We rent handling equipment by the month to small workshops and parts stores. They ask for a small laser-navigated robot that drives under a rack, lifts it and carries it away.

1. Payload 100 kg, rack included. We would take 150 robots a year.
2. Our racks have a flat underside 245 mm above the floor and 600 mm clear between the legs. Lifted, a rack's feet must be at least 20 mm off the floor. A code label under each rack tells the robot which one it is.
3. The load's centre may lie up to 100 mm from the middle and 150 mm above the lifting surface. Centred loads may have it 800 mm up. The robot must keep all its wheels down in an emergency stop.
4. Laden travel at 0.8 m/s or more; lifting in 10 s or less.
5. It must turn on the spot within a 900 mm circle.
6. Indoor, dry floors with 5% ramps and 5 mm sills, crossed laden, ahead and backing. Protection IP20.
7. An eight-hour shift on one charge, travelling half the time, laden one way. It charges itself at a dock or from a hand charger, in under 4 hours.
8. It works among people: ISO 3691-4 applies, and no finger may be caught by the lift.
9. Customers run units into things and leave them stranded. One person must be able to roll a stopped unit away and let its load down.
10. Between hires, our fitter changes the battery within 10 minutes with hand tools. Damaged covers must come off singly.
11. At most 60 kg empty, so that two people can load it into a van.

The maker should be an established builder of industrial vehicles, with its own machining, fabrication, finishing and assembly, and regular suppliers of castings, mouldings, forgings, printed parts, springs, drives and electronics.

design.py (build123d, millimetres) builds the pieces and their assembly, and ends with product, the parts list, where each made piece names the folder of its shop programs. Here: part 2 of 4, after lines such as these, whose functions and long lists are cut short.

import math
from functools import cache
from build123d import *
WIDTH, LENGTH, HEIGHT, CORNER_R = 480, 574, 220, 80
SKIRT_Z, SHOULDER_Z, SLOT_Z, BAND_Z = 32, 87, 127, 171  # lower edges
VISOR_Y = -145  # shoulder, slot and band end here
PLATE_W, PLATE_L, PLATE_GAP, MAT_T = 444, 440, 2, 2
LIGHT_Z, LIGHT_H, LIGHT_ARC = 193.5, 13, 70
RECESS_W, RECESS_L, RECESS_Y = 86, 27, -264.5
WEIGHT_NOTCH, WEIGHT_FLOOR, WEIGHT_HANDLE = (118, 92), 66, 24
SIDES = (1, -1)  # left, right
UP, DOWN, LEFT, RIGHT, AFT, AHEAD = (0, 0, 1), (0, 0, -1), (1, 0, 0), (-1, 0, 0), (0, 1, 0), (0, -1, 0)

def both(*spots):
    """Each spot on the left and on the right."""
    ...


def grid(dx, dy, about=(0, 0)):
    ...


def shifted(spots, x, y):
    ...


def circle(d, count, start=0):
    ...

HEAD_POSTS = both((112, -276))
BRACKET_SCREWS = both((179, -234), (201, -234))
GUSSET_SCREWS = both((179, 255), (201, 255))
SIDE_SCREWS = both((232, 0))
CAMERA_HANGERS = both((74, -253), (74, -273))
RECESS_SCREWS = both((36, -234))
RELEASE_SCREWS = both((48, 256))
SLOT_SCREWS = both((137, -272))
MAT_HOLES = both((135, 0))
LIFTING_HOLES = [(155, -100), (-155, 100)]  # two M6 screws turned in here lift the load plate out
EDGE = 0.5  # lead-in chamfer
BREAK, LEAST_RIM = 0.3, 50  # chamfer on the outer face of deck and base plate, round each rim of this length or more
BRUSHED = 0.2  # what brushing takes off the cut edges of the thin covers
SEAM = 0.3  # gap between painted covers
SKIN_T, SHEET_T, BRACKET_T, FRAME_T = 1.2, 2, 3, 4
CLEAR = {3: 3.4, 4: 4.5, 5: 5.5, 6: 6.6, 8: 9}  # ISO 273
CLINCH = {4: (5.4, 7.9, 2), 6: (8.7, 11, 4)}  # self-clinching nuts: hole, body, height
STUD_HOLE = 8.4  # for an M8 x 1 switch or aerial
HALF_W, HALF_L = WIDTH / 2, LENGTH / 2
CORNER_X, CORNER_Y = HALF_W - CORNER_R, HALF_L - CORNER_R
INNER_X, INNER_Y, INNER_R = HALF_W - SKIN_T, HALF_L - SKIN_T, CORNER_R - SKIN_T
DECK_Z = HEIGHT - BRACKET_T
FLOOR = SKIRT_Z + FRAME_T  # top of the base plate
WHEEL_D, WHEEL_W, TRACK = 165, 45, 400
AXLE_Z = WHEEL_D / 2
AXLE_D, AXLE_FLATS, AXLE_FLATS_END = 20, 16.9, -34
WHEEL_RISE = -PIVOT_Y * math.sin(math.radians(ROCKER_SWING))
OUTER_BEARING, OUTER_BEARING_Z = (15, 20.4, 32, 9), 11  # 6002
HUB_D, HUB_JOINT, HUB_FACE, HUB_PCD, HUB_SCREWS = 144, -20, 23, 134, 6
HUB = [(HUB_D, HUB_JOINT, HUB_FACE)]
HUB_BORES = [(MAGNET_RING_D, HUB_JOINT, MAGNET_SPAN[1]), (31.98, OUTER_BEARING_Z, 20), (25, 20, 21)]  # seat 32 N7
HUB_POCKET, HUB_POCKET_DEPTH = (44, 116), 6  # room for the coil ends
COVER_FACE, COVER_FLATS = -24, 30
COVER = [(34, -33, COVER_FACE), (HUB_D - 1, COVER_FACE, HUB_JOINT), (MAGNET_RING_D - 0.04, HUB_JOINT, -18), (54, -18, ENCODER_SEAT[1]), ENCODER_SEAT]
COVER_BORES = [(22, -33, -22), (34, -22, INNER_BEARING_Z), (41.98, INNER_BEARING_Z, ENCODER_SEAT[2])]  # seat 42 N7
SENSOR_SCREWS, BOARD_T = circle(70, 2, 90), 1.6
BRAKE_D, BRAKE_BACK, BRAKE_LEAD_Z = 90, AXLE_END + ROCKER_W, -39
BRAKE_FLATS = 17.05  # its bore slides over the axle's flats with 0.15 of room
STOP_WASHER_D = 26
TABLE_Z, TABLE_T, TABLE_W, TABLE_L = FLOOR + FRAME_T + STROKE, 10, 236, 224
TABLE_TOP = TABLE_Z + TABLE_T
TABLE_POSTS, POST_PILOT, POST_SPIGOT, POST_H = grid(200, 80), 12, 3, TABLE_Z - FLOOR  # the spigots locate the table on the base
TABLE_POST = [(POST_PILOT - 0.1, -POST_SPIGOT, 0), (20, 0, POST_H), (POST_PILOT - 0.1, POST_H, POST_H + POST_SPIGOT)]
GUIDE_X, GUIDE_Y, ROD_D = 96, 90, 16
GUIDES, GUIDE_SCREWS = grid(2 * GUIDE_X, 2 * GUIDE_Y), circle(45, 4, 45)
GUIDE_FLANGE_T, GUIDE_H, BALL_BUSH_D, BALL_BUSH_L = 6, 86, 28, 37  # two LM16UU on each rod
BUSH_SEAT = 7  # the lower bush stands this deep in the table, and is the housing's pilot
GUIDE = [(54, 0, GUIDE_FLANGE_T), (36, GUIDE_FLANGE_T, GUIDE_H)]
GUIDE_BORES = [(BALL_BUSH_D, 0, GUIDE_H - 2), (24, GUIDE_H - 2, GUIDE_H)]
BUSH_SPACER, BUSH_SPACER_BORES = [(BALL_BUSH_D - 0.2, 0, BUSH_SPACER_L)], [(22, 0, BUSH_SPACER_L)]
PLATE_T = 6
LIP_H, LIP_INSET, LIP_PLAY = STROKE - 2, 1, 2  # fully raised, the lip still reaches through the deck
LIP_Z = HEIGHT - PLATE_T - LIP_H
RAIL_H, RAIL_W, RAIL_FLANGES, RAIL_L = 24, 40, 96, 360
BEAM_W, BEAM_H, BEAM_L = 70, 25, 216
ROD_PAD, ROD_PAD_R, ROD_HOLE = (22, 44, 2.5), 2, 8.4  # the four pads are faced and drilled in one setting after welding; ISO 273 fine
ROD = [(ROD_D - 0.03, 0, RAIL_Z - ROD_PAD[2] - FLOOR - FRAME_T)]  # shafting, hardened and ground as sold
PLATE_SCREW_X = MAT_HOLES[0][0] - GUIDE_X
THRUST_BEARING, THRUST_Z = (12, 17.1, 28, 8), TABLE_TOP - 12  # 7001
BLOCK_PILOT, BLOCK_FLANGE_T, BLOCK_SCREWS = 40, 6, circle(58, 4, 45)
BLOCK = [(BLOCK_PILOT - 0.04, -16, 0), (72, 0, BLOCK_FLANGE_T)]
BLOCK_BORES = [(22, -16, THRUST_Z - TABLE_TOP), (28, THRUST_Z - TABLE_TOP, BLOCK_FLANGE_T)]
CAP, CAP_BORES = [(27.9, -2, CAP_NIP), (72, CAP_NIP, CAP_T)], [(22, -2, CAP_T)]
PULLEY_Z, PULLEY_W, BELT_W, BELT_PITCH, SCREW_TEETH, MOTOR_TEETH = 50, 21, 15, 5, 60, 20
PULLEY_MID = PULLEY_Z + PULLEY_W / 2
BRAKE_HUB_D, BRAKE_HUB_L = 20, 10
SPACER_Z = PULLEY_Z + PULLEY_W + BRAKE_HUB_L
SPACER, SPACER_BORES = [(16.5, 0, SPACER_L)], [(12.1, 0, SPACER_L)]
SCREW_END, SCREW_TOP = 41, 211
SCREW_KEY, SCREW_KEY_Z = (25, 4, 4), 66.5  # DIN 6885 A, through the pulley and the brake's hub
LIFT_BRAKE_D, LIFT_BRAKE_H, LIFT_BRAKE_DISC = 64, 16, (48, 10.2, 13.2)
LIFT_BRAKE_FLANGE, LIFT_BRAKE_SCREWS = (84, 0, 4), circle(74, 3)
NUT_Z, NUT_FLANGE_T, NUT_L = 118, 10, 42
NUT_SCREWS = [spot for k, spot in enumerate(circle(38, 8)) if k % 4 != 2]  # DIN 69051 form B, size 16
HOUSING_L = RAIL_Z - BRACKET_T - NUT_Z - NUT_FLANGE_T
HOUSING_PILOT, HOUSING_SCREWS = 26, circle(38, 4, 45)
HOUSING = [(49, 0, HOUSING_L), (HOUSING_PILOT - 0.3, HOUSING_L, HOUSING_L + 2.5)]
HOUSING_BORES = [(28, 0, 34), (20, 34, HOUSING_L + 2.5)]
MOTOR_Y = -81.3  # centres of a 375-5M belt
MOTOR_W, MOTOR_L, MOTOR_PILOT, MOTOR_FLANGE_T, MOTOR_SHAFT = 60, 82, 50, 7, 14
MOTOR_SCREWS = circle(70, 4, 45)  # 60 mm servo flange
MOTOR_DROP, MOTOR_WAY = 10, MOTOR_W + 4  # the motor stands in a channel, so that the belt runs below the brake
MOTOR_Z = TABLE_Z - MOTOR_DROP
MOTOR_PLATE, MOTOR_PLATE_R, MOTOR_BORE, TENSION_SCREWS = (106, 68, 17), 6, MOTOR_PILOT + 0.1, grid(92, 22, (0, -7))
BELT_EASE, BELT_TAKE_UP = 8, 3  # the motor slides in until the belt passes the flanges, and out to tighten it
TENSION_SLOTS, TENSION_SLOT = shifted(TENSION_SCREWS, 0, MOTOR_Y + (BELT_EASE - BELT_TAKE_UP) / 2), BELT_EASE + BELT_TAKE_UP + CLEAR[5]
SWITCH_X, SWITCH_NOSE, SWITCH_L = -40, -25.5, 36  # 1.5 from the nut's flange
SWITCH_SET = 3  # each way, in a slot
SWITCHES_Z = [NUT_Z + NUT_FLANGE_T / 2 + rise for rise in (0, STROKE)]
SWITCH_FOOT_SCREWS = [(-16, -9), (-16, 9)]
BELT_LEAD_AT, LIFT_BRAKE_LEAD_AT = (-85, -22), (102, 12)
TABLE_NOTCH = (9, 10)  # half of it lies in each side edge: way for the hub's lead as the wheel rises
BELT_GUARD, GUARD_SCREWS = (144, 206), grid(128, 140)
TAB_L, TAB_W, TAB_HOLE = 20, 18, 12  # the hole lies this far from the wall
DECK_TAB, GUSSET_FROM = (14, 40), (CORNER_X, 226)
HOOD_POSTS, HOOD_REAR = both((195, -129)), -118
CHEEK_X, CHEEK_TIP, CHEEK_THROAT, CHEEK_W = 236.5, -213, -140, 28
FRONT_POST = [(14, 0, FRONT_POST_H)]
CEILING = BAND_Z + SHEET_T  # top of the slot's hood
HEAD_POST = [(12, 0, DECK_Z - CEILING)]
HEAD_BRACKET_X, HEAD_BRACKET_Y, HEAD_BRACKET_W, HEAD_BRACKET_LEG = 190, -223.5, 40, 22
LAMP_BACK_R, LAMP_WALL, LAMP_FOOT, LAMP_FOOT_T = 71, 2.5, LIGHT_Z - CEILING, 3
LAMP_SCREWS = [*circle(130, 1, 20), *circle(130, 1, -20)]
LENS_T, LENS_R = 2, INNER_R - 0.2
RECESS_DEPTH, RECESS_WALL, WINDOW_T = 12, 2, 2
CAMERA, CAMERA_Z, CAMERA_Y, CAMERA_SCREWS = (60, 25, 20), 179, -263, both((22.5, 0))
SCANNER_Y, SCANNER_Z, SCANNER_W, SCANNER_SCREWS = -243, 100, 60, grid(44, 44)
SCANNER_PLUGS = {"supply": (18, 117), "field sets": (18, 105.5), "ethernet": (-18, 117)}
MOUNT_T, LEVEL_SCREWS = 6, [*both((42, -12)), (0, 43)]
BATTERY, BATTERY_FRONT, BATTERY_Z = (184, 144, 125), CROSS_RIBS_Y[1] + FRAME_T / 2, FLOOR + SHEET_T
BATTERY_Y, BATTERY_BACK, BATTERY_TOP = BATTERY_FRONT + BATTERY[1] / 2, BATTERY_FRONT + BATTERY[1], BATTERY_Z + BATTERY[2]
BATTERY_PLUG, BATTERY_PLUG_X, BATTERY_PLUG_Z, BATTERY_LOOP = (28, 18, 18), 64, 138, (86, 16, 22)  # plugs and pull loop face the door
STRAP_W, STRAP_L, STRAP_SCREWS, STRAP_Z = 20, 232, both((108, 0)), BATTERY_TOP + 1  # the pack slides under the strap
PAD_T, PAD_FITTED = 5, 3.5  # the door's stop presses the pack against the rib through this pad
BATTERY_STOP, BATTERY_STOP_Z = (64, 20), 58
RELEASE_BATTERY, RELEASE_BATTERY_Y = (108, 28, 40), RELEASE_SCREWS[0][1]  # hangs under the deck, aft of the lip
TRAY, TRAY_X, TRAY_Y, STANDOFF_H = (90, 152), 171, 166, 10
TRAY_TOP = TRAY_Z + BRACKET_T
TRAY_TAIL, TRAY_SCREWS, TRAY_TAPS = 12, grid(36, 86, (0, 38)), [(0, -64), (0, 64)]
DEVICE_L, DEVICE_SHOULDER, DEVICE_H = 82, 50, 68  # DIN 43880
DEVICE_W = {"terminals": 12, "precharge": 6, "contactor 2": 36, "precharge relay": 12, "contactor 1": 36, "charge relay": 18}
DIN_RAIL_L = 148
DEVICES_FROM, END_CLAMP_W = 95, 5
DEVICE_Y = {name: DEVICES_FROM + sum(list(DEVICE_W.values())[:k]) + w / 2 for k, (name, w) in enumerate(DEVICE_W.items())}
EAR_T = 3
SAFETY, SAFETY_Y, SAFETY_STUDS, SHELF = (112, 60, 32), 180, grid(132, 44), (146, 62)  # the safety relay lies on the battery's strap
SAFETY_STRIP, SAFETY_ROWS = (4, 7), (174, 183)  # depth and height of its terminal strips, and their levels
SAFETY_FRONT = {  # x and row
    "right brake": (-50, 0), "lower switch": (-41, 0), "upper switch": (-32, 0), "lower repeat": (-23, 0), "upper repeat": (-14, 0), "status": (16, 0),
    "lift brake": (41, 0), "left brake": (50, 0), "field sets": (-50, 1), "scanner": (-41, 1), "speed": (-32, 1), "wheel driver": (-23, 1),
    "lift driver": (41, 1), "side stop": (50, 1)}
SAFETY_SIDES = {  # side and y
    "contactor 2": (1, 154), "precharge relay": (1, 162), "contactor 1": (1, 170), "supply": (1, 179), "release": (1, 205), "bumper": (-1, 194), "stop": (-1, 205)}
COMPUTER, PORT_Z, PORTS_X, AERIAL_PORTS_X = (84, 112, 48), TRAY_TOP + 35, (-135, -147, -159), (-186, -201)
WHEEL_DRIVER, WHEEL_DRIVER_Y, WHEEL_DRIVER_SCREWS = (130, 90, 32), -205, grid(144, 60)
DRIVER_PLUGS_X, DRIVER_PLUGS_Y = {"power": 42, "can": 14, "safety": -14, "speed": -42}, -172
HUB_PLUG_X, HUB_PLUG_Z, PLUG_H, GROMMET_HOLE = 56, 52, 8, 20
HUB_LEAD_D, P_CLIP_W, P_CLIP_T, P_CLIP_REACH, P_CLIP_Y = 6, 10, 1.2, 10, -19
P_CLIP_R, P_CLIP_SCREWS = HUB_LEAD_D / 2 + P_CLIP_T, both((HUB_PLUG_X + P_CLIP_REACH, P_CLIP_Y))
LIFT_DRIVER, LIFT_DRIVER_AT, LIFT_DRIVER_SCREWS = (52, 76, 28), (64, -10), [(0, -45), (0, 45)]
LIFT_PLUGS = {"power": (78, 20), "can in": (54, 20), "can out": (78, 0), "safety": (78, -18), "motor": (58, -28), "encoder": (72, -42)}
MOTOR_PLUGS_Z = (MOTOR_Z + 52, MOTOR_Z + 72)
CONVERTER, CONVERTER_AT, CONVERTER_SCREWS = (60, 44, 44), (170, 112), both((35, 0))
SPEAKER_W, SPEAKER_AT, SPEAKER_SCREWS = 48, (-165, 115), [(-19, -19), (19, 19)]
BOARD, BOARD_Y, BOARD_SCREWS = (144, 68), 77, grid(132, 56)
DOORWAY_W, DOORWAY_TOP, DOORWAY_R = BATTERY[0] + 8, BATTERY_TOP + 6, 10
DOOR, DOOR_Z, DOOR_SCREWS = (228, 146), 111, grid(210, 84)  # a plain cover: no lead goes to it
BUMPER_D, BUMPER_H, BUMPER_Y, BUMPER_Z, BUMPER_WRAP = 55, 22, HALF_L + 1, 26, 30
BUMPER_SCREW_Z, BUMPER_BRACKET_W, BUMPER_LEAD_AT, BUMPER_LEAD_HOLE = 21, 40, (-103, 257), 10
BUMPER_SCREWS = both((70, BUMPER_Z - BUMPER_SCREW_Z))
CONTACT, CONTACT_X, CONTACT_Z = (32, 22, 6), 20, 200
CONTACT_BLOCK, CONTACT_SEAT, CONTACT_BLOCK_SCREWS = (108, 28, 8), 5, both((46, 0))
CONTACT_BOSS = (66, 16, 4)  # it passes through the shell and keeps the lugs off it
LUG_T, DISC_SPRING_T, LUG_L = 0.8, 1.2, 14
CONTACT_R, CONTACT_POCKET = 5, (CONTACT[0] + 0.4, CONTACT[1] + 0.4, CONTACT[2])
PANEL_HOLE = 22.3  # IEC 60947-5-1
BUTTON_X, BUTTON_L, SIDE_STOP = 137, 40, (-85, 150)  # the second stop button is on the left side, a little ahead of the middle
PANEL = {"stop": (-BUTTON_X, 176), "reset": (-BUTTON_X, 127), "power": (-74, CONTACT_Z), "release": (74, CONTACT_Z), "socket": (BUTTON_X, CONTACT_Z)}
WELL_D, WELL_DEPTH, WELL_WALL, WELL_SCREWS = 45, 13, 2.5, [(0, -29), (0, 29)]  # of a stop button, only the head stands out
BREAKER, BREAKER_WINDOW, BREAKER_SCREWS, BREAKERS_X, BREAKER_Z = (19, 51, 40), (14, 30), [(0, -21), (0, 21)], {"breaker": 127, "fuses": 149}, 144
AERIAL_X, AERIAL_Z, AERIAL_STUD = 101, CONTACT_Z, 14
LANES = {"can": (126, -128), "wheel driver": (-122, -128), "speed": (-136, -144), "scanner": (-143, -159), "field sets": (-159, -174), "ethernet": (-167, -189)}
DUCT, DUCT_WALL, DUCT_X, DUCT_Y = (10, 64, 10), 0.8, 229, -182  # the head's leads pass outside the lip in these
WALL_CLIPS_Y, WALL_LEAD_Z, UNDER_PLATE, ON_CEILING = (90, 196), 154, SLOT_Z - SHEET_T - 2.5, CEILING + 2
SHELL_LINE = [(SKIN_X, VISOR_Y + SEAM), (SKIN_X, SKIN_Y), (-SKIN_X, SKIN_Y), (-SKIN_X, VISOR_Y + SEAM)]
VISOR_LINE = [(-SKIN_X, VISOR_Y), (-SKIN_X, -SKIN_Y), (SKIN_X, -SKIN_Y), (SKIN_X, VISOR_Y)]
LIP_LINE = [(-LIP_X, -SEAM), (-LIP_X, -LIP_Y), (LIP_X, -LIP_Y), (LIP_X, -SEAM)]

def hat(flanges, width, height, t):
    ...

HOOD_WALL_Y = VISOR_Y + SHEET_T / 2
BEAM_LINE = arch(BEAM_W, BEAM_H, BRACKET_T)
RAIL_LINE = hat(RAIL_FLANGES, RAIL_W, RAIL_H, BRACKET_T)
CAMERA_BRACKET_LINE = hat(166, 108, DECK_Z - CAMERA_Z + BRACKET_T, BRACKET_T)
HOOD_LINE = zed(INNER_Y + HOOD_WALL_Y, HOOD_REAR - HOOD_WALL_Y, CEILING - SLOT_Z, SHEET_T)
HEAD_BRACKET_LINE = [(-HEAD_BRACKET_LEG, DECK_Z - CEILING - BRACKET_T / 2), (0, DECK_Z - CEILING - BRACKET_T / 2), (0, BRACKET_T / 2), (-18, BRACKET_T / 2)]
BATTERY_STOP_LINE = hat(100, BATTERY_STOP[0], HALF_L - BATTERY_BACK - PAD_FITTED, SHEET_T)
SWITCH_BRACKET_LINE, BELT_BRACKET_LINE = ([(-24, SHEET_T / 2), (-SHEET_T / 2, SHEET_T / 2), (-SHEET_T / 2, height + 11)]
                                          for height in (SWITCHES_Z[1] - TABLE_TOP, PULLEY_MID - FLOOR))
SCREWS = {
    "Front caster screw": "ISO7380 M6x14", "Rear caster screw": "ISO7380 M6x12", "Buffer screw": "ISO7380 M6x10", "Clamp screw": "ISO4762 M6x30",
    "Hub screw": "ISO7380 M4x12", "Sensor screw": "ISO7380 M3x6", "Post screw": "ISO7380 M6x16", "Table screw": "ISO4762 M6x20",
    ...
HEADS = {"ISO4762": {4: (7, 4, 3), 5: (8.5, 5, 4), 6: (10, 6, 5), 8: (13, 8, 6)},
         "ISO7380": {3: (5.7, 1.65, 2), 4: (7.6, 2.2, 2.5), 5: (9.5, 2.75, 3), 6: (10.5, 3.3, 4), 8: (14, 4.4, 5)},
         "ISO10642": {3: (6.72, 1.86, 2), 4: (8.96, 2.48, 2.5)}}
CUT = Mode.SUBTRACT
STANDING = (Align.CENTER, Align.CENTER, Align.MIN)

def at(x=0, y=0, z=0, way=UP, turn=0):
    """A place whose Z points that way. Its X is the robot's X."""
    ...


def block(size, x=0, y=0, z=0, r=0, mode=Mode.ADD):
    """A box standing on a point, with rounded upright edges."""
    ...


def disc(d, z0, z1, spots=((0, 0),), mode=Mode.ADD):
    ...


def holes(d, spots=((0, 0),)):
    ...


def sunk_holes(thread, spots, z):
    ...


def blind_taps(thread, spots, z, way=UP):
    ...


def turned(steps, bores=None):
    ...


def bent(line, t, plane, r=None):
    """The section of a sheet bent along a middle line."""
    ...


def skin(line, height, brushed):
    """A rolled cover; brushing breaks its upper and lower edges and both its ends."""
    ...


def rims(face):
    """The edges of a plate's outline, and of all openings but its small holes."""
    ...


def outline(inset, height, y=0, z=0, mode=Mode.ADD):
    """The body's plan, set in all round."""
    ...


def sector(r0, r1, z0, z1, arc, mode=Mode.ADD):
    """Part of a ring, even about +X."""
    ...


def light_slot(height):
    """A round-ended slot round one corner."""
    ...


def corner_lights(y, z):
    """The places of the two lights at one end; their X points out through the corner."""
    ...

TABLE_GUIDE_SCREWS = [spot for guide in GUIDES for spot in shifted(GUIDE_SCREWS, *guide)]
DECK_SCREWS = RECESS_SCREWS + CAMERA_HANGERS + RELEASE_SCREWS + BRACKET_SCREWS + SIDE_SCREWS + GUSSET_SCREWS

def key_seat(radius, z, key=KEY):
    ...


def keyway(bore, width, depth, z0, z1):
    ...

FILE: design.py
def make_hub_shell():
    with BuildPart() as shell:
        turned(HUB, HUB_BORES)
        with BuildSketch(Plane.XY.offset(OUTER_BEARING_Z)):
            Circle(HUB_POCKET[1] / 2)
            Circle(HUB_POCKET[0] / 2, mode=CUT)
        extrude(amount=HUB_POCKET_DEPTH, mode=CUT)
        blind_taps(4, circle(HUB_PCD, HUB_SCREWS), HUB_JOINT, DOWN)
    return shell.part


def make_hub_cover():
    d, z0, z1 = COVER[0]
    with BuildPart() as cover:
        turned(COVER, COVER_BORES)
        for side in SIDES:
            block((d, d, z1 - z0), side * (COVER_FLATS + d) / 2, 0, z0, mode=CUT)  # these flats drive the brake disc
        holes(CLEAR[4], circle(HUB_PCD, HUB_SCREWS))
    return cover.part


def make_tyre():
    with BuildPart() as tyre:
        Cylinder(WHEEL_D / 2, WHEEL_W)
        fillet(tyre.edges().filter_by(GeomType.CIRCLE), 5)
        holes(HUB_D + 0.06)  # bond line
    return tyre.part


def make_ring(bore, d, width):
    """A bearing's ring, a washer or an encoder's ring."""
    with BuildPart() as ring:
        disc(d, 0, width)
        holes(bore)
    return ring.part


def make_bearing(bore, split, d, width):
    return make_ring(bore, split, width), make_ring(split + 0.1, d, width)


def make_hub_sensor():
    with BuildPart() as board:
        disc(78, -BOARD_T, 0)
        block((5, 6, 1.4), 27, 0, -BOARD_T - 1.4)
        holes(40)
        holes(CLEAR[3], SENSOR_SCREWS)
    return board.part


def two_flats(d, flats, z0, z1):
    """A bore with two flats."""
    with BuildSketch(Plane.XY.offset(z0)) as bore:
        Circle(d / 2)
        Rectangle(flats, d, mode=Mode.INTERSECT)
    extrude(bore.sketch, z1 - z0, mode=CUT)


def make_brake():
    with BuildPart() as brake:
        turned([(BRAKE_D, BRAKE_BACK, -32.2)])
        disc(BRAKE_D, -27.8, -25)
        disc(7, -33, -26, circle(BRAKE_D - 8, 3, 60))
        disc(38, AXLE_FLATS_END, 0, mode=CUT)
        two_flats(AXLE_D, BRAKE_FLATS, BRAKE_BACK, AXLE_FLATS_END)
    return brake.part


def make_brake_disc():
    with BuildPart() as rotor:
        disc(BRAKE_D - 18, -32, -28)
        two_flats(COVER[0][0] + 0.1, COVER_FLATS + 0.1, -32, -28)
    return rotor.part


# ================================================================ Lift
def make_post(steps, thread):
    """A round bar, tapped at both ends."""
    with BuildPart() as post:
        turned(steps)
        blind_taps(thread, [(0, 0)], steps[0][1], DOWN)
        blind_taps(thread, [(0, 0)], steps[-1][2])
    return post.part


def make_table_post():
    return make_post(TABLE_POST, 6)


def make_guide_rod():
    return make_post(ROD, 8)


def make_lift_table():
    with BuildPart() as table:
        block((TABLE_W, TABLE_L, TABLE_T), r=6)
        block((MOTOR_WAY, MOTOR_W + 30, TABLE_T), 0, MOTOR_Y + BELT_EASE - 14, r=3, mode=CUT)
        with BuildSketch():
            with Locations(*TENSION_SLOTS):
                SlotOverall(TENSION_SLOT, CLEAR[5], rotation=90)
            with Locations((0, BOARD_Y)):
                RectangleRounded(100, 40, 10)
            with Locations(*both((TABLE_W / 2, 0))):
                RectangleRounded(*TABLE_NOTCH, 3)
        extrude(amount=TABLE_T, mode=CUT)
        with Locations((0, 0, TABLE_T)):
            CounterSinkHole(BLOCK_PILOT / 2, BLOCK_PILOT / 2 + EDGE, counter_sink_angle=90)
        with Locations(*[(x, y, TABLE_T) for x, y in GUIDES]):
            CounterSinkHole(BALL_BUSH_D / 2, BALL_BUSH_D / 2 + EDGE, BUSH_SEAT, 90)
        holes(ROD_D + 1, GUIDES)
        holes(10, [BELT_LEAD_AT, LIFT_BRAKE_LEAD_AT])  # too small for a finger
        holes(POST_PILOT, TABLE_POSTS)
        holes(5, BLOCK_SCREWS)
        holes(4, TABLE_GUIDE_SCREWS + LIFT_BRAKE_SCREWS + shifted(LIFT_DRIVER_SCREWS, *LIFT_DRIVER_AT) + shifted(SWITCH_FOOT_SCREWS, SWITCH_X, 0))
        holes(3, shifted(BOARD_SCREWS, 0, BOARD_Y))
    return table.part


def make_bearing_block():
    with BuildPart() as housing:
        turned(BLOCK, BLOCK_BORES)
        holes(CLEAR[5], BLOCK_SCREWS)
    return housing.part


def make_bearing_cap():
    with BuildPart() as cap:
        turned(CAP, CAP_BORES)
        holes(CLEAR[5], BLOCK_SCREWS)
    return cap.part


def make_pulley_spacer():
    with BuildPart() as spacer:
        turned(SPACER, SPACER_BORES)
    return spacer.part


def make_ball_screw():
    """Sold with its end machined; the origin lies on the floor."""
    shoulder = THRUST_Z + 2 * THRUST_BEARING[3]
    with BuildPart() as screw:
        turned([(12, SCREW_END, THRUST_Z), (12.01, THRUST_Z, shoulder), (16, shoulder, SCREW_TOP)])
        key_seat(6, SCREW_KEY_Z, SCREW_KEY)
    return screw.part


def make_lift_brake():
    """+Z points down from the table."""
    d, z0, z1 = LIFT_BRAKE_DISC
    with BuildPart() as brake:
        turned([LIFT_BRAKE_FLANGE, (LIFT_BRAKE_D, LIFT_BRAKE_FLANGE[2], z0 - 0.2)], [(BLOCK_PILOT, 0, 7), (BRAKE_HUB_D + 4, 7, z0 - 0.2)])
        disc(LIFT_BRAKE_D, z1 + 0.2, LIFT_BRAKE_H)
        disc(5, z0 - 1, z1 + 1, circle(d + 9, 3, 60))
        holes(BRAKE_HUB_D + 4)
        holes(CLEAR[4], LIFT_BRAKE_SCREWS)
    return brake.part


def make_lift_brake_disc():
    hub = (TABLE_Z - SPACER_Z, TABLE_Z - SPACER_Z + BRAKE_HUB_L)
    with BuildPart() as rotor:
        disc(*LIFT_BRAKE_DISC)
        disc(BRAKE_HUB_D, *hub)
        holes(12.02)
        keyway(12, SCREW_KEY[1], 1.8, *hub)
    return rotor.part


def make_ball_nut():
    with BuildPart() as nut:
        disc(48, 0, NUT_FLANGE_T)
        block((48, 40, NUT_FLANGE_T), mode=Mode.INTERSECT)
        turned([(27.97, 1, NUT_L)])
        holes(16.1)
        holes(CLEAR[5], NUT_SCREWS)
    return nut.part


def make_nut_housing():
    with BuildPart() as housing:
        turned(HOUSING, HOUSING_BORES)
        blind_taps(5, NUT_SCREWS, 0, DOWN)
        blind_taps(5, HOUSING_SCREWS, HOUSING_L)
    return housing.part


def pulley_radius(teeth):
    return teeth * BELT_PITCH / (2 * math.pi) - 0.57  # HTD 5M: the pitch line lies in the belt


def make_pulley(teeth, bore, key):
    r = pulley_radius(teeth)
    with BuildPart() as pulley:
        with BuildSketch():
            Circle(r)
            with PolarLocations(r - 0.5, teeth):
                Circle(1.6, mode=CUT)
        extrude(amount=PULLEY_W)
        disc(2 * r + 6, 0, 2)
        disc(2 * r + 6, PULLEY_W - 2, PULLEY_W)
        holes(bore + 0.02)
        keyway(bore, key, key / 2 - 0.2, 0, PULLEY_W)
    return pulley.part


def make_belt():
    big, small = pulley_radius(SCREW_TEETH), pulley_radius(MOTOR_TEETH)
    lean = math.asin((big - small) / -MOTOR_Y)
    with BuildPart() as belt:
        with BuildSketch():
            for back, mode in ((1.7, Mode.ADD), (0, CUT)):
                a, b = (both(((r + back) * math.cos(lean), y - (r + back) * math.sin(lean))) for r, y in ((big, 0), (small, MOTOR_Y)))
                with BuildLine():
                    ThreePointArc(a[0], (0, big + back), a[1])
                    Line(a[1], b[1])
                    ThreePointArc(b[1], (0, MOTOR_Y - small - back), b[0])
                    Line(b[0], a[0])
                make_face(mode=mode)
        extrude(amount=BELT_W / 2, both=True)
    return belt.part


def make_belt_guard():
    with BuildPart() as guard:
        block((*BELT_GUARD, SHEET_T), r=8)
        holes(CLEAR[4], GUARD_SCREWS)
    return guard.part


def make_motor_plate():
    with BuildPart() as plate:
        block(MOTOR_PLATE, r=MOTOR_PLATE_R)
        block((MOTOR_WAY, MOTOR_PLATE[1], MOTOR_DROP), z=MOTOR_PLATE[2] - MOTOR_DROP, mode=CUT)
        holes(MOTOR_BORE)
        holes(5, MOTOR_SCREWS)
        blind_taps(5, TENSION_SCREWS, MOTOR_PLATE[2])
    return plate.part


def make_lift_motor():
    with BuildPart() as motor:
        block((MOTOR_W, MOTOR_W, MOTOR_L), r=4)
        chamfer(motor.edges().group_by(Axis.Z)[-1], 2)
        for x, y in grid(MOTOR_W, MOTOR_W):
            block((22, 22, MOTOR_L), x, y, MOTOR_FLANGE_T, 5, CUT)
        disc(MOTOR_PILOT, -3, 0)
        for z in MOTOR_PLUGS_Z:
            block((PLUG_H, 22, 14), (MOTOR_W + PLUG_H) / 2, 0, z - MOTOR_Z - 7)
        disc(17.1, -3, MOTOR_L - 20, mode=CUT)
        holes(CLEAR[5], MOTOR_SCREWS)
    return motor.part


def make_lift_motor_shaft():
    end = PULLEY_Z - MOTOR_Z
    with BuildPart() as shaft:
        turned([(MOTOR_SHAFT, end + EDGE, end + PULLEY_W), (17, end + PULLEY_W, MOTOR_L - 20.1)])
        block((5, 5, 16), 0.5 - MOTOR_SHAFT / 2, 0, end + 3)  # its key
        disc(5, end, end + 14, mode=CUT)
    return shaft.part


def make_guide_housing():
    with BuildPart() as housing:
        turned(GUIDE, GUIDE_BORES)
        holes(CLEAR[4], GUIDE_SCREWS)
    return housing.part


def make_bush_spacer():
    with BuildPart() as spacer:
        turned(BUSH_SPACER, BUSH_SPACER_BORES)
    return spacer.part


def make_stop_washer():
    return make_ring(CLEAR[8], STOP_WASHER_D, FRAME_T)


def make_lift_rail():
    with BuildPart() as rail:
        extrude(bent(RAIL_LINE, BRACKET_T, Plane.XZ), RAIL_L / 2, both=True)
        holes(ROD_HOLE, [(0, -GUIDE_Y), (0, GUIDE_Y)])
        holes(CLINCH[4][0], [(PLATE_SCREW_X, 0)])
    return rail.part


def make_rod_pad():
    with BuildPart() as pad:
        block(ROD_PAD, r=ROD_PAD_R)
        holes(ROD_HOLE)
    return pad.part


def make_lift_beam():
    with BuildPart() as beam:
        extrude(bent(BEAM_LINE, BRACKET_T, Plane.YZ), BEAM_L / 2, both=True)
        holes(HOUSING_PILOT)
        holes(CLEAR[5], HOUSING_SCREWS)
    return beam.part


def make_load_plate():
    with BuildPart() as plate:
        block((PLATE_W, PLATE_L, PLATE_T), r=2)
        sunk_holes(4, MAT_HOLES, PLATE_T)
        holes(6, LIFTING_HOLES)
    return plate.part


def make_plate_lip():
    """Half of the finger guard under the load plate."""
    with BuildPart() as lip:
        extrude(bent(LIP_LINE, SHEET_T, Plane.XY), LIP_H, dir=UP)
        with Locations(at(z=AXLE_Z + WHEEL_RISE - LIP_Z, way=LEFT)):
            Cylinder(WHEEL_D / 2 + 2, WIDTH, mode=CUT)  # clears the tyre; raised, it opens less than the 4 mm of ISO 13857
    return lip.part


def make_angle(line, heights):
    with BuildPart() as bracket:
        extrude(bent(line, SHEET_T, Plane.XZ), 16, both=True)
        holes(CLEAR[4], SWITCH_FOOT_SCREWS)
        with BuildSketch(Plane.YZ):
            with Locations(*[(0, z) for z in heights]):
                SlotCenterToCenter(2 * SWITCH_SET, STUD_HOLE, rotation=90)
        extrude(amount=-SHEET_T, mode=CUT)
    return bracket.part


def make_switch_bracket():
    return make_angle(SWITCH_BRACKET_LINE, [z - TABLE_TOP for z in SWITCHES_Z])


def make_belt_bracket():
    return make_angle(BELT_BRACKET_LINE, [PULLEY_MID - FLOOR])


def make_lift_switch():
    with BuildPart() as switch:
        turned([(8, -SWITCH_L, 0)])
    return switch.part


# ================================================================ Covers
def make_mat():
    with BuildPart() as mat:
        block((PLATE_W, PLATE_L, MAT_T), r=2)
        holes(9.5, MAT_HOLES + LIFTING_HOLES)
    return mat.part

def make_deck(chamfered=True):
    with BuildPart() as deck:
        outline(0, BRACKET_T)
        block((PLATE_W + 2 * PLATE_GAP, PLATE_L + 2 * PLATE_GAP, BRACKET_T), r=3, mode=CUT)
        block((RECESS_W, RECESS_L, BRACKET_T), 0, RECESS_Y, r=2, mode=CUT)
        if chamfered:
            chamfer(rims(deck.faces().sort_by(Axis.Z)[-1]), BREAK)
        sunk_holes(3, DECK_SCREWS, BRACKET_T)
        holes(CLEAR[5], HEAD_POSTS)
    return deck.part


def make_shell(brushed=True):
    """The white sides and back."""
    breakers = [(x, BREAKER_Z) for x in BREAKERS_X.values()]
    openings = {PANEL_HOLE: PANEL.values(), WELL_D: [PANEL["stop"]], STUD_HOLE: both((AERIAL_X, AERIAL_Z)),
                CLINCH[4][0]: shifted(DOOR_SCREWS, 0, DOOR_Z) + shifted(CONTACT_BLOCK_SCREWS, 0, CONTACT_Z),
                CLEAR[3]: shifted(WELL_SCREWS, *PANEL["stop"]) + [spot for centre in breakers for spot in shifted(BREAKER_SCREWS, *centre)]}
    with BuildPart() as shell:
        skin(SHELL_LINE, DECK_Z - SKIRT_Z, brushed)
        with Locations(*corner_lights(CORNER_Y, LIGHT_Z - SKIRT_Z)):
            add(light_slot(LIGHT_H), mode=CUT)
        with BuildSketch(Plane((0, HALF_L, -SKIRT_Z), x_dir=LEFT, z_dir=AHEAD)):
            RectangleRounded(DOORWAY_W, 2 * DOORWAY_TOP, DOORWAY_R)
            for d, spots in openings.items():
                with Locations(*spots):
                    Circle(d / 2)
            with Locations(*breakers):
                RectangleRounded(*BREAKER_WINDOW, 1)
            with Locations((0, CONTACT_Z)):
                RectangleRounded(CONTACT_BOSS[0] + 2 * SEAM, CONTACT_BOSS[1] + 2 * SEAM, CONTACT_R)
        extrude(amount=SKIN_T, mode=CUT)
        with BuildSketch(Plane((INNER_X, SIDE_STOP[0], SIDE_STOP[1] - SKIRT_Z), x_dir=AFT, z_dir=LEFT)):
            Circle(WELL_D / 2)
            with Locations(*WELL_SCREWS):
                Circle(CLEAR[3] / 2)
        extrude(amount=SKIN_T, mode=CUT)
    return shell.part


def make_apron(brushed=True):
    with BuildPart() as apron:
        skin(VISOR_LINE, SHOULDER_Z - SEAM - SKIRT_Z, brushed)
    return apron.part


def make_shoulder(brushed=True):
    with BuildPart() as shoulder:
        skin(VISOR_LINE, SLOT_Z - SHOULDER_Z, brushed)
    return shoulder.part


def make_band(brushed=True):
    with BuildPart() as band:
        skin(VISOR_LINE, DECK_Z - BAND_Z, brushed)
        with Locations(*corner_lights(-CORNER_Y, LIGHT_Z - BAND_Z)):
            add(light_slot(LIGHT_H), mode=CUT)
    return band.part


def clear_shell(y):
    """Narrows a plate behind y, where it lies between the cheeks."""
    for x, _ in both((HALF_W, 0)):
        block((2 * (HALF_W - CHEEK_X) + BRACKET_T, LENGTH, HEIGHT), x, y + HALF_L, mode=CUT)


def make_middle_plate():
    with BuildPart() as plate:
        outline(SKIN_T, SHEET_T)
        block((WIDTH, LENGTH, SHEET_T), 0, HOOD_REAR + HALF_L, mode=CUT)
        clear_shell(VISOR_Y - 2)
        block((SCANNER_W + 3, SCANNER_W + 3, SHEET_T), 0, SCANNER_Y, r=6, mode=CUT)
        holes(CLEAR[6], SLOT_SCREWS + HOOD_POSTS)
        holes(CLEAR[4], shifted(LEVEL_SCREWS, 0, SCANNER_Y))
    return plate.part


def make_slot_hood(brushed=True):
    """Ceiling and back wall of the scanner's slot; the origin lies under the wall."""
    slit = SHEET_T + 2 * LIP_PLAY
    with BuildPart() as hood:
        extrude(bent(HOOD_LINE, SHEET_T, Plane.YZ), HALF_W, both=True)
        outline(SKIN_T, HEIGHT, -HOOD_WALL_Y, mode=Mode.INTERSECT)
        clear_shell(-4)
        extrude(bent(shifted(LIP_LINE, 0, -HOOD_WALL_Y), slit, Plane.XY.offset(LIP_Z - 3 - SLOT_Z), 1), LIP_H, dir=UP, mode=CUT)  # the lip dips through
        if brushed:
            ceiling = hood.edges().filter_by(Plane.XY).filter_by_position(Axis.Y, -HALF_L, -slit)
            chamfer(ceiling + (hood.edges(Select.NEW) - ceiling), BRUSHED)
        holes(CLEAR[6], shifted(HOOD_POSTS, 0, -HOOD_WALL_Y))
        holes(5, shifted(HEAD_POSTS, 0, -HOOD_WALL_Y))
        holes(13, shifted(SLOT_SCREWS + shifted(LEVEL_SCREWS, 0, SCANNER_Y), 0, -HOOD_WALL_Y))  # ways for screws and driver
        if brushed:
            chamfer(hood.edges(Select.NEW).filter_by(GeomType.CIRCLE), BRUSHED)
        holes(3, [lamp * Pos(*spot) for lamp in corner_lights(-CORNER_Y - HOOD_WALL_Y, 0) for spot in LAMP_SCREWS])
    return hood.part


def make_lens():
    with BuildPart() as lens:
        sector(LENS_R, LENS_R + LENS_T, -LIGHT_H, LIGHT_H, 90)
        add(light_slot(LIGHT_H - 2 * SEAM), mode=Mode.INTERSECT)
    return lens.part


def make_recess_insert():
    """Hangs under the deck from its origin."""
    spots = shifted(RECESS_SCREWS, 0, -RECESS_Y)
    with BuildPart() as insert:
        block((RECESS_W + 2 * RECESS_WALL, RECESS_L + 2 * RECESS_WALL, RECESS_DEPTH), z=-RECESS_DEPTH, r=4)
        for x, y in spots:
            block((12, y, 7), x, y / 2 + 6, -7, 4)
        block((RECESS_W, RECESS_L, RECESS_DEPTH), z=RECESS_WALL - RECESS_DEPTH, r=2, mode=CUT)
        block((RECESS_W - 8, RECESS_L - 8, RECESS_DEPTH), z=-RECESS_DEPTH, r=2, mode=CUT)
        holes(4, spots)
    return insert.part


def make_window():
    with BuildPart() as window:
        block((RECESS_W - 1, RECESS_L - 1, WINDOW_T), r=2)
    return window.part


def make_weight(size):
    w, _, h = size
    top, floor = (width / 2 for width in WEIGHT_NOTCH)
    with BuildPart() as weight:
        block(size)
        with BuildSketch(Plane.YZ):
            Polygon((-floor, WEIGHT_FLOOR), (floor, WEIGHT_FLOOR), (top, h), (-top, h), align=None)
        extrude(amount=w, both=True, mode=CUT)
        fillet(weight.edges(), 3)
        with Locations(at(z=h - WEIGHT_HANDLE / 2 - 5, way=AFT)):
            Cylinder(66, 2 * floor - 10, mode=CUT)  # room for the fingers
            Cylinder(WEIGHT_HANDLE / 2, 2 * top)
    return weight.part


# ================================================================ What carries the covers
def make_skirt_tab():
    with BuildPart() as tab:
        block((TAB_L, TAB_W, BRACKET_T), TAB_L / 2)
        fillet(tab.edges().filter_by(Axis.Z).group_by(Axis.X)[-1], 5)
        holes(CLINCH[4][0], [(TAB_HOLE, 0)])
    return tab.part


def make_deck_tab():
    with BuildPart() as tab:
        block((*DECK_TAB, BRACKET_T), -DECK_TAB[0] / 2)
        fillet(tab.edges().filter_by(Axis.Z).group_by(Axis.X)[0], 5)
        holes(3, [(SIDE_SCREWS[0][0] - INNER_X, 0)])
    return tab.part


def make_gusset():
    """The origin is the centre of the rear left corner; turned over, it serves the right."""
    with BuildPart() as gusset:
        with BuildSketch() as plan:
            Circle(INNER_R)
            with Locations((GUSSET_FROM[0] - CORNER_X, GUSSET_FROM[1] - CORNER_Y)):
                Rectangle(CORNER_R, CORNER_R, align=Align.MIN, mode=Mode.INTERSECT)
            fillet(plan.vertices().sort_by_distance((0, 0, 0))[0], 25)
        extrude(amount=BRACKET_T)
        holes(3, shifted(GUSSET_SCREWS[::2], -CORNER_X, -CORNER_Y))
        holes(3, [Rot(0, 0, 45) * Pos(*spot) for spot in LAMP_SCREWS])
    return gusset.part


def make_cheek():
    """A C round the back of the slot that carries the head. X is the robot's Y, and Y its height."""
    half, back = (CEILING - SLOT_Z + SHEET_T) / 2, CHEEK_THROAT + CHEEK_W
    arm = [(back, half + CHEEK_W - 14), (back - 14, half + CHEEK_W), (CHEEK_THROAT - 20, half + CHEEK_W), (CHEEK_TIP, half + 8), (CHEEK_TIP, half), (CHEEK_THROAT, half)]
    with BuildPart() as cheek:
        with BuildSketch():
            with Locations((0, CEILING - half)):
                Polygon(*arm, *[(y, -z) for y, z in reversed(arm)], align=None)
        extrude(amount=BRACKET_T)
    return cheek.part


def make_front_post():
    return make_post(FRONT_POST, 6)


def make_head_post():
    return make_post(HEAD_POST, 5)


def make_head_bracket():
    with BuildPart() as bracket:
        extrude(bent(HEAD_BRACKET_LINE, BRACKET_T, Plane.YZ), HEAD_BRACKET_W / 2, both=True)
        holes(3, shifted(BRACKET_SCREWS[::2], -HEAD_BRACKET_X, -HEAD_BRACKET_Y))
    return bracket.part


def make_lamp_housing():
    """The origin is the corner's centre, at the height of the light."""
    face, half = LAMP_BACK_R + LAMP_WALL, LIGHT_H / 2 + 3
    with BuildPart() as housing:
        sector(LAMP_BACK_R, LENS_R, -half, half, LIGHT_ARC + 6)
        sector(face, CORNER_R, -4.2, 4.2, LIGHT_ARC - 4, CUT)
        sector(LAMP_BACK_R, face, -LAMP_FOOT, -half, 52)
        sector(59, face, -LAMP_FOOT, LAMP_FOOT_T - LAMP_FOOT, 52)
        sector(50, LAMP_BACK_R - 3, -LAMP_FOOT, 0, 28, CUT)
        holes(3.8, LAMP_SCREWS)
        holes(5, [at(face, way=LEFT)])
    return housing.part


def make_light_strip():
    with BuildPart() as strip:
        sector(LAMP_BACK_R + LAMP_WALL, LAMP_BACK_R + LAMP_WALL + 2, -4, 4, LIGHT_ARC - 6)
    return strip.part


def make_camera_bracket():
    with BuildPart() as bracket:
        extrude(bent(CAMERA_BRACKET_LINE, BRACKET_T, Plane.XZ), 16, both=True)
        holes(CLEAR[3], CAMERA_SCREWS)
        holes(3, shifted(CAMERA_HANGERS, 0, -CAMERA_Y))
    return bracket.part


def make_camera():
    with BuildPart() as camera:
        block(CAMERA, r=3)
        disc(14, CAMERA[2], CAMERA[2] + 3)  # one wide lens, 43 under a rack's code
        disc(8, CAMERA[2] - 1.5, CAMERA[2], both((22, 0)), CUT)  # its infrared lights
        disc(3, 0, 6, CAMERA_SCREWS, CUT)
    return camera.part


def make_scanner_mount():
    with BuildPart() as mount:
        with BuildSketch() as plan:
            Polygon((-52, -31), (52, -31), (52, 5), (16, 52), (-16, 52), (-52, 5), align=None)
            fillet(plan.vertices(), 8)
        extrude(amount=MOUNT_T)
        holes(30)
        holes(CLEAR[3], SCANNER_SCREWS)
        holes(4, LEVEL_SCREWS)
    return mount.part


def make_scanner():
    with BuildPart() as scanner:
        block((SCANNER_W, SCANNER_W, 34), r=6)
        with Locations((0, 0, 34)):
            Cone(28, 25, 28, align=STANDING)
        fillet(scanner.edges().group_by(Axis.Z)[-1], 3)
        with Locations(*[at(x, SCANNER_W / 2, z - SCANNER_Z, AFT) for x, z in SCANNER_PLUGS.values()]):
            Cylinder(5, PLUG_H, align=STANDING)
        disc(3, 0, 8, SCANNER_SCREWS, CUT)
    return scanner.part


# ================================================================ Electrics
def make_battery():
    back, level, (width, height, reach) = BATTERY[1] / 2, BATTERY_PLUG_Z - BATTERY_Z, BATTERY_LOOP
    with BuildPart() as battery:
        block(BATTERY, r=5)
        fillet(battery.edges().group_by(Axis.Z)[0] + battery.edges().group_by(Axis.Z)[-1], 3)
        for x, y in both((BATTERY_PLUG_X, back + BATTERY_PLUG[1] / 2)):
            block(BATTERY_PLUG, x, y, level - BATTERY_PLUG[2] / 2)  # screw-locked plugs: power on the left, CAN and power button on the right
        block((width, 2 * reach, height), 0, back, level - height / 2, 10)
        block((width - 6, reach - 3, height), 0, back + (reach - 3) / 2, level - height / 2, 7, CUT)
    return battery.part


def make_battery_strap():
    """Its middle is the safety relay's shelf."""
    with BuildPart() as strap:
        block((STRAP_L, STRAP_W, BRACKET_T), r=4)
        block((*SHELF, BRACKET_T), 0, SAFETY_Y - BATTERY_Y, r=4)
        holes(CLEAR[4], STRAP_SCREWS)
        holes(3, shifted(SAFETY_STUDS, 0, SAFETY_Y - BATTERY_Y))
    return strap.part


def make_battery_stop():
    with BuildPart() as stop:
        extrude(bent(BATTERY_STOP_LINE, SHEET_T, Plane.XZ), BATTERY_STOP[1] / 2, both=True)
    return stop.part


def make_battery_pad():
    with BuildPart() as pad:
        block((BATTERY_STOP[0] - 10, BATTERY_STOP[1] - 2, PAD_T), r=2)
    return pad.part


def make_release_battery():
    with BuildPart() as battery:
        block(RELEASE_BATTERY, r=2)
        disc(3, RELEASE_BATTERY[2] - 6, RELEASE_BATTERY[2], shifted(RELEASE_SCREWS, 0, -RELEASE_BATTERY_Y), CUT)
    return battery.part


def make_equipment_tray():
    with BuildPart() as tray:
        block((TRAY[0], TRAY[1] + TRAY_TAIL, BRACKET_T), 0, TRAY_TAIL / 2, r=5)
        holes(CLEAR[4], TRAY_SCREWS)
        holes(CLINCH[4][0], TRAY_TAPS)
    return tray.part


def make_mounting_rail():
    with BuildPart() as rail:  # EN 60715 TH35 x 7.5
        extrude(bent(hat(35, 27, 7.5, 1), 1, Plane.XZ.offset(TRAY[1] / 2), 0.5), DIN_RAIL_L, dir=AFT)
        holes(CLEAR[4], TRAY_TAPS)
    return rail.part


def rail_foot(width):
    block((34, width, 7.5), mode=CUT)
    block((35, width, 1), z=6.5, mode=CUT)


def make_end_clamp():
    with BuildPart() as clamp:
        block((48, END_CLAMP_W, 32), z=3)
        rail_foot(END_CLAMP_W)
    return clamp.part


def make_rail_device(width):
    with BuildPart() as device:
        block((DEVICE_L, width - 0.1, DEVICE_SHOULDER - 3), z=3)
        block((45, width - 0.1, DEVICE_H - DEVICE_SHOULDER), z=DEVICE_SHOULDER)
        rail_foot(width)
        disc(5, DEVICE_SHOULDER - 1, DEVICE_SHOULDER, grid(64, width / 2) if width > 10 else both((32, 0)), CUT)
    return device.part


def make_terminal_block():
    width = DEVICE_W["terminals"]
    with BuildPart() as terminals:
        block((DEVICE_L, width - 0.1, DEVICE_SHOULDER - 3), z=3)
        rail_foot(width)
        disc(8, DEVICE_SHOULDER - 1, DEVICE_SHOULDER, [(11 * k, 0) for k in range(-3, 4)], CUT)
    return terminals.part


def case(size, screws, thread=4):
    """A unit's case on a foot plate that reaches past its screws."""
    foot = [max(size[k], 2 * max(abs(spot[k]) for spot in screws) + 10) for k in (0, 1)]
    block((*foot, EAR_T), r=3)
    block(size, r=3)
    holes(CLEAR[thread], screws)


def make_safety_relay():
    (w, l, _), (depth, height) = SAFETY, SAFETY_STRIP
    levels = [z - height / 2 - STRAP_Z - BRACKET_T for z in SAFETY_ROWS]
    with BuildPart() as relay:
        case(SAFETY, SAFETY_STUDS, 3)
        block((w + 2 * depth, l - 4, height), z=levels[1])
        for z in levels:
            block((w - 6, depth, height), 0, -(l + depth) / 2, z)
    return relay.part


def make_wheel_driver():
    w, l, h = WHEEL_DRIVER
    with BuildPart() as driver:
        case(WHEEL_DRIVER, WHEEL_DRIVER_SCREWS)
        for k in range(-5, 6):
            block((5, 50, 6), 10 * k, -l / 2 + 25, h - 6, mode=CUT)
        for x in DRIVER_PLUGS_X.values():
            block((16, 12, PLUG_H), x, DRIVER_PLUGS_Y - WHEEL_DRIVER_Y, h)
        for x, y in both((HUB_PLUG_X, (l + PLUG_H) / 2)):
            block((12, PLUG_H, 16), x, y, HUB_PLUG_Z - FLOOR - 8)
    return driver.part


def make_lift_driver():
    with BuildPart() as driver:
        case(LIFT_DRIVER, LIFT_DRIVER_SCREWS)
        for x, y in LIFT_PLUGS.values():
            block((14, 10, PLUG_H), x - LIFT_DRIVER_AT[0], y - LIFT_DRIVER_AT[1], LIFT_DRIVER[2])
    return driver.part


def make_converter():
    with BuildPart() as converter:
        case(CONVERTER, CONVERTER_SCREWS)
        for k in range(-3, 4):
            block((3, CONVERTER[1], 4), 7 * k, 0, CONVERTER[2] - 4, mode=CUT)
    return converter.part


def make_computer():
    w, l, h = COMPUTER
    with BuildPart() as computer:
        case(COMPUTER, TRAY_TAPS)
        for k in range(-4, 5):
            block((4, l, 6), 8 * k, 0, h - 6, mode=CUT)
        for x, _ in TRAY_SCREWS[:2]:
            block((10, TRAY[1], EAR_T), x, mode=CUT)  # air passes beneath
        for ports, end in ((PORTS_X, -1), (AERIAL_PORTS_X, 1)):
            for x in ports:
                block((10, PLUG_H, 10), x + TRAY_X, end * (l + PLUG_H) / 2, PORT_Z - TRAY_TOP - 5)
    return computer.part


def make_speaker():
    with BuildPart() as speaker:
        block((SPEAKER_W, SPEAKER_W, EAR_T), r=4)
        Cone(22, 14, 12, align=STANDING)
        disc(28, 12, 20)
        Cone(19, 8, 8, align=STANDING, mode=CUT)
        holes(CLEAR[4], SPEAKER_SCREWS)
    return speaker.part


def make_motion_board():
    with BuildPart() as board:
        block((*BOARD, BOARD_T))
        holes(3.2, BOARD_SCREWS)
    return board.part


def make_door():
    """+Z is outside, +Y is down."""
    with BuildPart() as door:
        block((*DOOR, SHEET_T), r=6)
        with BuildSketch():
            with Locations((0, -35)):
                with GridLocations(50, 10, 3, 3):
                    SlotOverall(40, 4)
        extrude(amount=SHEET_T, mode=CUT)
        holes(CLEAR[4], DOOR_SCREWS)
    return door.part


def make_bumper():
    """A contact edge on its rolled rail, across the back and round both corners. +Z is outside."""
    inner, wrap = BUMPER_Y - CORNER_Y, math.radians(BUMPER_WRAP)
    lead = (inner + BUMPER_D / 2) * math.tan(wrap / 2)
    half = [(CORNER_X + lead, BUMPER_D / 2), (CORNER_X + lead + (lead + 5) * math.cos(wrap), BUMPER_D / 2 - (lead + 5) * math.sin(wrap))]
    with BuildPart() as bumper:
        extrude(bent([(-x, z) for x, z in reversed(half)] + half, BUMPER_D, Plane.XZ, inner), BUMPER_H / 2, both=True)
        fillet(bumper.edges().group_by(Axis.Y)[0] + bumper.edges().group_by(Axis.Y)[-1], 4)
        disc(7, -3, 0, [(BUMPER_LEAD_AT[0], BUMPER_Z - BUMPER_SCREW_Z)])  # its lead's sleeve
        disc(4, 0, 8, BUMPER_SCREWS, CUT)
    return bumper.part


def make_contact_block():
    with BuildPart() as holder:
        block(CONTACT_BLOCK, r=CONTACT_R)
        block(CONTACT_BOSS, z=-CONTACT_BOSS[2], r=CONTACT_R)
        for x, y in both((CONTACT_X, 0)):
            block(CONTACT_POCKET, x, y, CONTACT_SEAT, CONTACT_R, CUT)
        holes(CLEAR[5], both((CONTACT_X, 0)))
        sunk_holes(4, CONTACT_BLOCK_SCREWS, CONTACT_BLOCK[2])
    return holder.part


def make_charging_contact():
    with BuildPart() as contact:
        block(CONTACT, r=CONTACT_R)
        holes(5)
    return contact.part


def make_panel_unit(*head):
    """A button or socket for a 22 mm hole; its head stands on the panel."""
    with BuildPart() as unit:
        turned([(22, -BUTTON_L, 0), *head])
    return unit.part


def make_release_switch():
    with BuildPart() as switch:
        add(make_panel_unit((26, 0, 2), (20, 2, 5)))
        block((6, 20, 11), z=5, r=2)
    return switch.part


def make_stop_well():
    """Screwed behind the shell; the origin lies on the shell's outside."""
    with BuildPart() as well:
        disc(WELL_D + 2 * WELL_WALL, -WELL_DEPTH - WELL_WALL, -SKIN_T)
        block((12, 2 * WELL_SCREWS[1][1] + 10, 7), z=-SKIN_T - 7, r=4)
        disc(WELL_D, -WELL_DEPTH, 0, mode=CUT)
        holes(PANEL_HOLE)
        holes(4, WELL_SCREWS)
    return well.part


def panel_device(proud):
    """A case behind the shell, whose front stands through a window."""
    block(BREAKER, z=-SKIN_T - BREAKER[2], r=1)
    block((BREAKER_WINDOW[0] - 2 * SEAM, BREAKER_WINDOW[1] - 2 * SEAM, SKIN_T + proud), z=-SKIN_T, r=1)
    disc(3, -SKIN_T - 6, -SKIN_T, BREAKER_SCREWS, CUT)


def make_breaker():
    with BuildPart() as breaker:
        panel_device(1)
        with BuildSketch(Plane.YZ):
            Polygon((-12, 1), (12, 1), (12, 6), (0, 2.5), (-12, 2), align=None)  # its rocker
        extrude(amount=5, both=True)
    return breaker.part


def make_fuse_block():
    with BuildPart() as fuses:
        panel_device(7)  # its cap pulls off
        fillet(fuses.edges().group_by(Axis.Z)[-1], 0.8)
    return fuses.part


def make_aerial():
    with BuildPart() as aerial:
        disc(22, 0, 12)
        fillet(aerial.edges().group_by(Axis.Z)[-1], 6)
        disc(8, -AERIAL_STUD, 0)
    return aerial.part


# ================================================================ Standard parts
def hexagon(flats, z0, z1, mode=Mode.ADD):
    with BuildSketch(Plane.XY.offset(z0)) as section:
        RegularPolygon(flats / 2, 6, major_radius=False)
    extrude(section.sketch, z1 - z0, mode=mode)


@cache
def make_screw(name):
    standard, size = SCREWS[name].split(" M")
    d, length = map(int, size.split("x"))
    head, high, key = HEADS[standard][d]
    top = 0 if standard == "ISO10642" else high
    with BuildPart() as screw:
        with BuildSketch(Plane.XZ):
            with BuildLine():
                shank = [(0, top), (0, -length), (0.4 * d, -length), (d / 2, 0.1 * d - length)]
                if standard == "ISO10642":
                    Polyline(*shank, (d / 2, -high), (head / 2, 0), close=True)
                elif standard == "ISO4762":
                    Polyline(*shank, (d / 2, 0), (head / 2, 0), (head / 2, 0.9 * high), (0.45 * head, high), close=True)
                else:
                    Polyline((0.2 * head, high), *shank, (d / 2, 0), (head / 2, 0), (head / 2, 0.15 * high))
                    RadiusArc((head / 2, 0.15 * high), (0.2 * head, high), -0.6 * head)
            make_face()
        revolve(axis=Axis.Z)
        hexagon(key, top - 0.6 * high, top, CUT)
    return screw.part


def make_nut(d, flats, height):
    with BuildPart() as nut:
        hexagon(flats, 0, height)
        holes(d)
    return nut.part


def make_locking_nut(d, flats, height):
    with BuildPart() as nut:
        hexagon(flats, 0, 0.8 * d)
        disc(flats - 0.4, 0, height)
        holes(d)
    return nut.part


def make_lock_nut():
    with BuildPart() as nut:
        block((19, 19, 8), r=3)
        holes(12)
    return nut.part


def make_clinch_nut(d):
    hole, body, height = CLINCH[d]
    with BuildPart() as nut:
        disc(body, 0, height)
        disc(hole, -0.9, 0)
        holes(d)
    return nut.part


def make_clinch_stud(d):
    with BuildPart() as stud:
        disc(d, 0, 12)
        chamfer(stud.edges().group_by(Axis.Z)[-1], 0.12 * d)
    return stud.part


def make_ring_lug():
    with BuildPart() as lug:
        disc(10, 0, LUG_T)
        block((5, 10, LUG_T), 0, 5)
        block((5, 7, 5), 0, LUG_L - 3.5, r=1)
        holes(5.3)
    return lug.part


def make_grommet(hole, lead, rim):
    with BuildPart() as grommet:
        turned([(hole + 2 * rim, -2, 0), (hole, 0, FRAME_T), (hole + 2 * rim, FRAME_T, FRAME_T + 2)])
        holes(lead)
    return grommet.part


def make_lead_clip():
    """The lead runs through it along Y."""
    with BuildPart() as clip:
        block((14, 12, 1.5), r=2)
        block((8, 8, 6.5))
        block((5, 12, 5), mode=CUT)
    return clip.part


def make_p_clip():
    """The origin lies under its screw; the lead runs through it along Y."""
    with BuildPart() as clip:
        block((P_CLIP_REACH, P_CLIP_W, 2 * P_CLIP_T), -P_CLIP_REACH / 2)
        disc(P_CLIP_W, 0, 2 * P_CLIP_T)
        with Locations(at(-P_CLIP_REACH, 0, P_CLIP_R, AFT)):
            Cylinder(P_CLIP_R, P_CLIP_W)
            Cylinder(HUB_LEAD_D / 2, P_CLIP_W, mode=CUT)
        holes(CLEAR[4])
    return clip.part


def make_lead_duct():
    with BuildPart() as duct:
        block(DUCT)
        block((DUCT[0] - 2 * DUCT_WALL, DUCT[1], DUCT[2] - 2 * DUCT_WALL), z=DUCT_WALL, mode=CUT)
    return duct.part


def make_thread_insert():
    with BuildPart() as insert:
        disc(4, -5, 0)
        holes(3)
    return insert.part


def make_standoff(d, flats):
    with BuildPart() as standoff:
        hexagon(flats, 0, STANDOFF_H)
        disc(d, -6, 0)
        disc(d, STANDOFF_H - 7, STANDOFF_H, mode=CUT)
    return standoff.part


# ================================================================ Harness
def cable(d, *corners, finish="black rubber", on="frame", held=0):
    """Straight runs joined by bends of over three diameters. The first `held` points ride on the body `on`."""
    corners = [Vector(c) for c in corners]
    ways = [(b - a).normalized() for a, b in zip(corners, corners[1:])]
    points = [(corners[0], ways[0])]
    for corner, before, after in zip(corners[1:], ways, ways[1:]):
        reach = 3.2 * d * math.tan(math.radians(before.get_angle(after)) / 2)
        points += [(corner - before * reach, before), (corner + after * reach, after)] if reach > 0.1 else [(corner, after)]
    points.append((corners[-1], ways[-1]))
    through = [[on if k < held else "frame", [round(v, 2) for v in p], [round(v, 4) for v in way]] for k, (p, way) in enumerate(points)]
    return {"d": d, "finish": finish, "through": through}


def terminal(device, x, y=0):
    """A terminal on the shoulder of a rail device, x from the rail."""
    return (TRAY_X + x, DEVICE_Y[device] + y, TRAY_TOP + DEVICE_SHOULDER)


def end_terminal(device, end, y=0, z=36):
    """A terminal in the outboard or inboard end of a rail device."""
    return (TRAY_X + end * DEVICE_L / 2, DEVICE_Y[device] + y, TRAY_TOP + z)


def safety_front(name, y, x=None):
    """From a terminal in the safety relay's front ahead to y, and across to x."""
    start, row = SAFETY_FRONT[name]
    z = SAFETY_ROWS[row]
    return [(start, SAFETY_Y - SAFETY[1] / 2 - SAFETY_STRIP[0], z), (start, y, z)] + [(x, y, z)] * (x is not None)


def safety_side(name, x):
    """From a terminal in the safety relay's side out to x."""
    side, y = SAFETY_SIDES[name]
    return leave((side * (SAFETY[0] / 2 + SAFETY_STRIP[0]), y, SAFETY_ROWS[1]), x)


def tail(name, side, below=0, y=0):
    """A terminal on the side or underside of a button behind the rear panel."""
    x, z = PANEL[name]
    return (x + side * 11, HALF_L - BUTTON_L - WELL_DEPTH * (name == "stop") + 3 + y, z - below * 11)


def stud(name, x, z, ahead):
    """From a terminal on the back of the breaker or the fuse block, straight ahead."""
    return [(BREAKERS_X[name] + x, INNER_Y - BREAKER[2] - by, BREAKER_Z + z) for by in (0, ahead)]


def round_the_rail(z, x, y):
    """From the fuse block's side round the corner, and ahead along the left wall to y."""
    back = INNER_Y - BREAKER[2] + 6
    return (BREAKERS_X["fuses"] + BREAKER[0] / 2, back, z), (205, back, z), (x, 228, z), (x, y, z)


def to_the_nose(name, z, end):
    """Down from a run at height z, under the middle plate, and in through a clip."""
    x, y = LANES[name]
    return (x, -62, z), (x, -104, UNDER_PLATE), (x, y, UNDER_PLATE), (end, y, UNDER_PLATE)


def scanner_plug(name, y):
    x, z = SCANNER_PLUGS[name]
    return (x, y, z), (x, SCANNER_Y + SCANNER_W / 2 + PLUG_H, z)


def battery_plug(side, z=0):
    return (side * (BATTERY_PLUG_X + BATTERY_PLUG[0] / 2), BATTERY_BACK + BATTERY_PLUG[1] / 2, BATTERY_PLUG_Z + z)
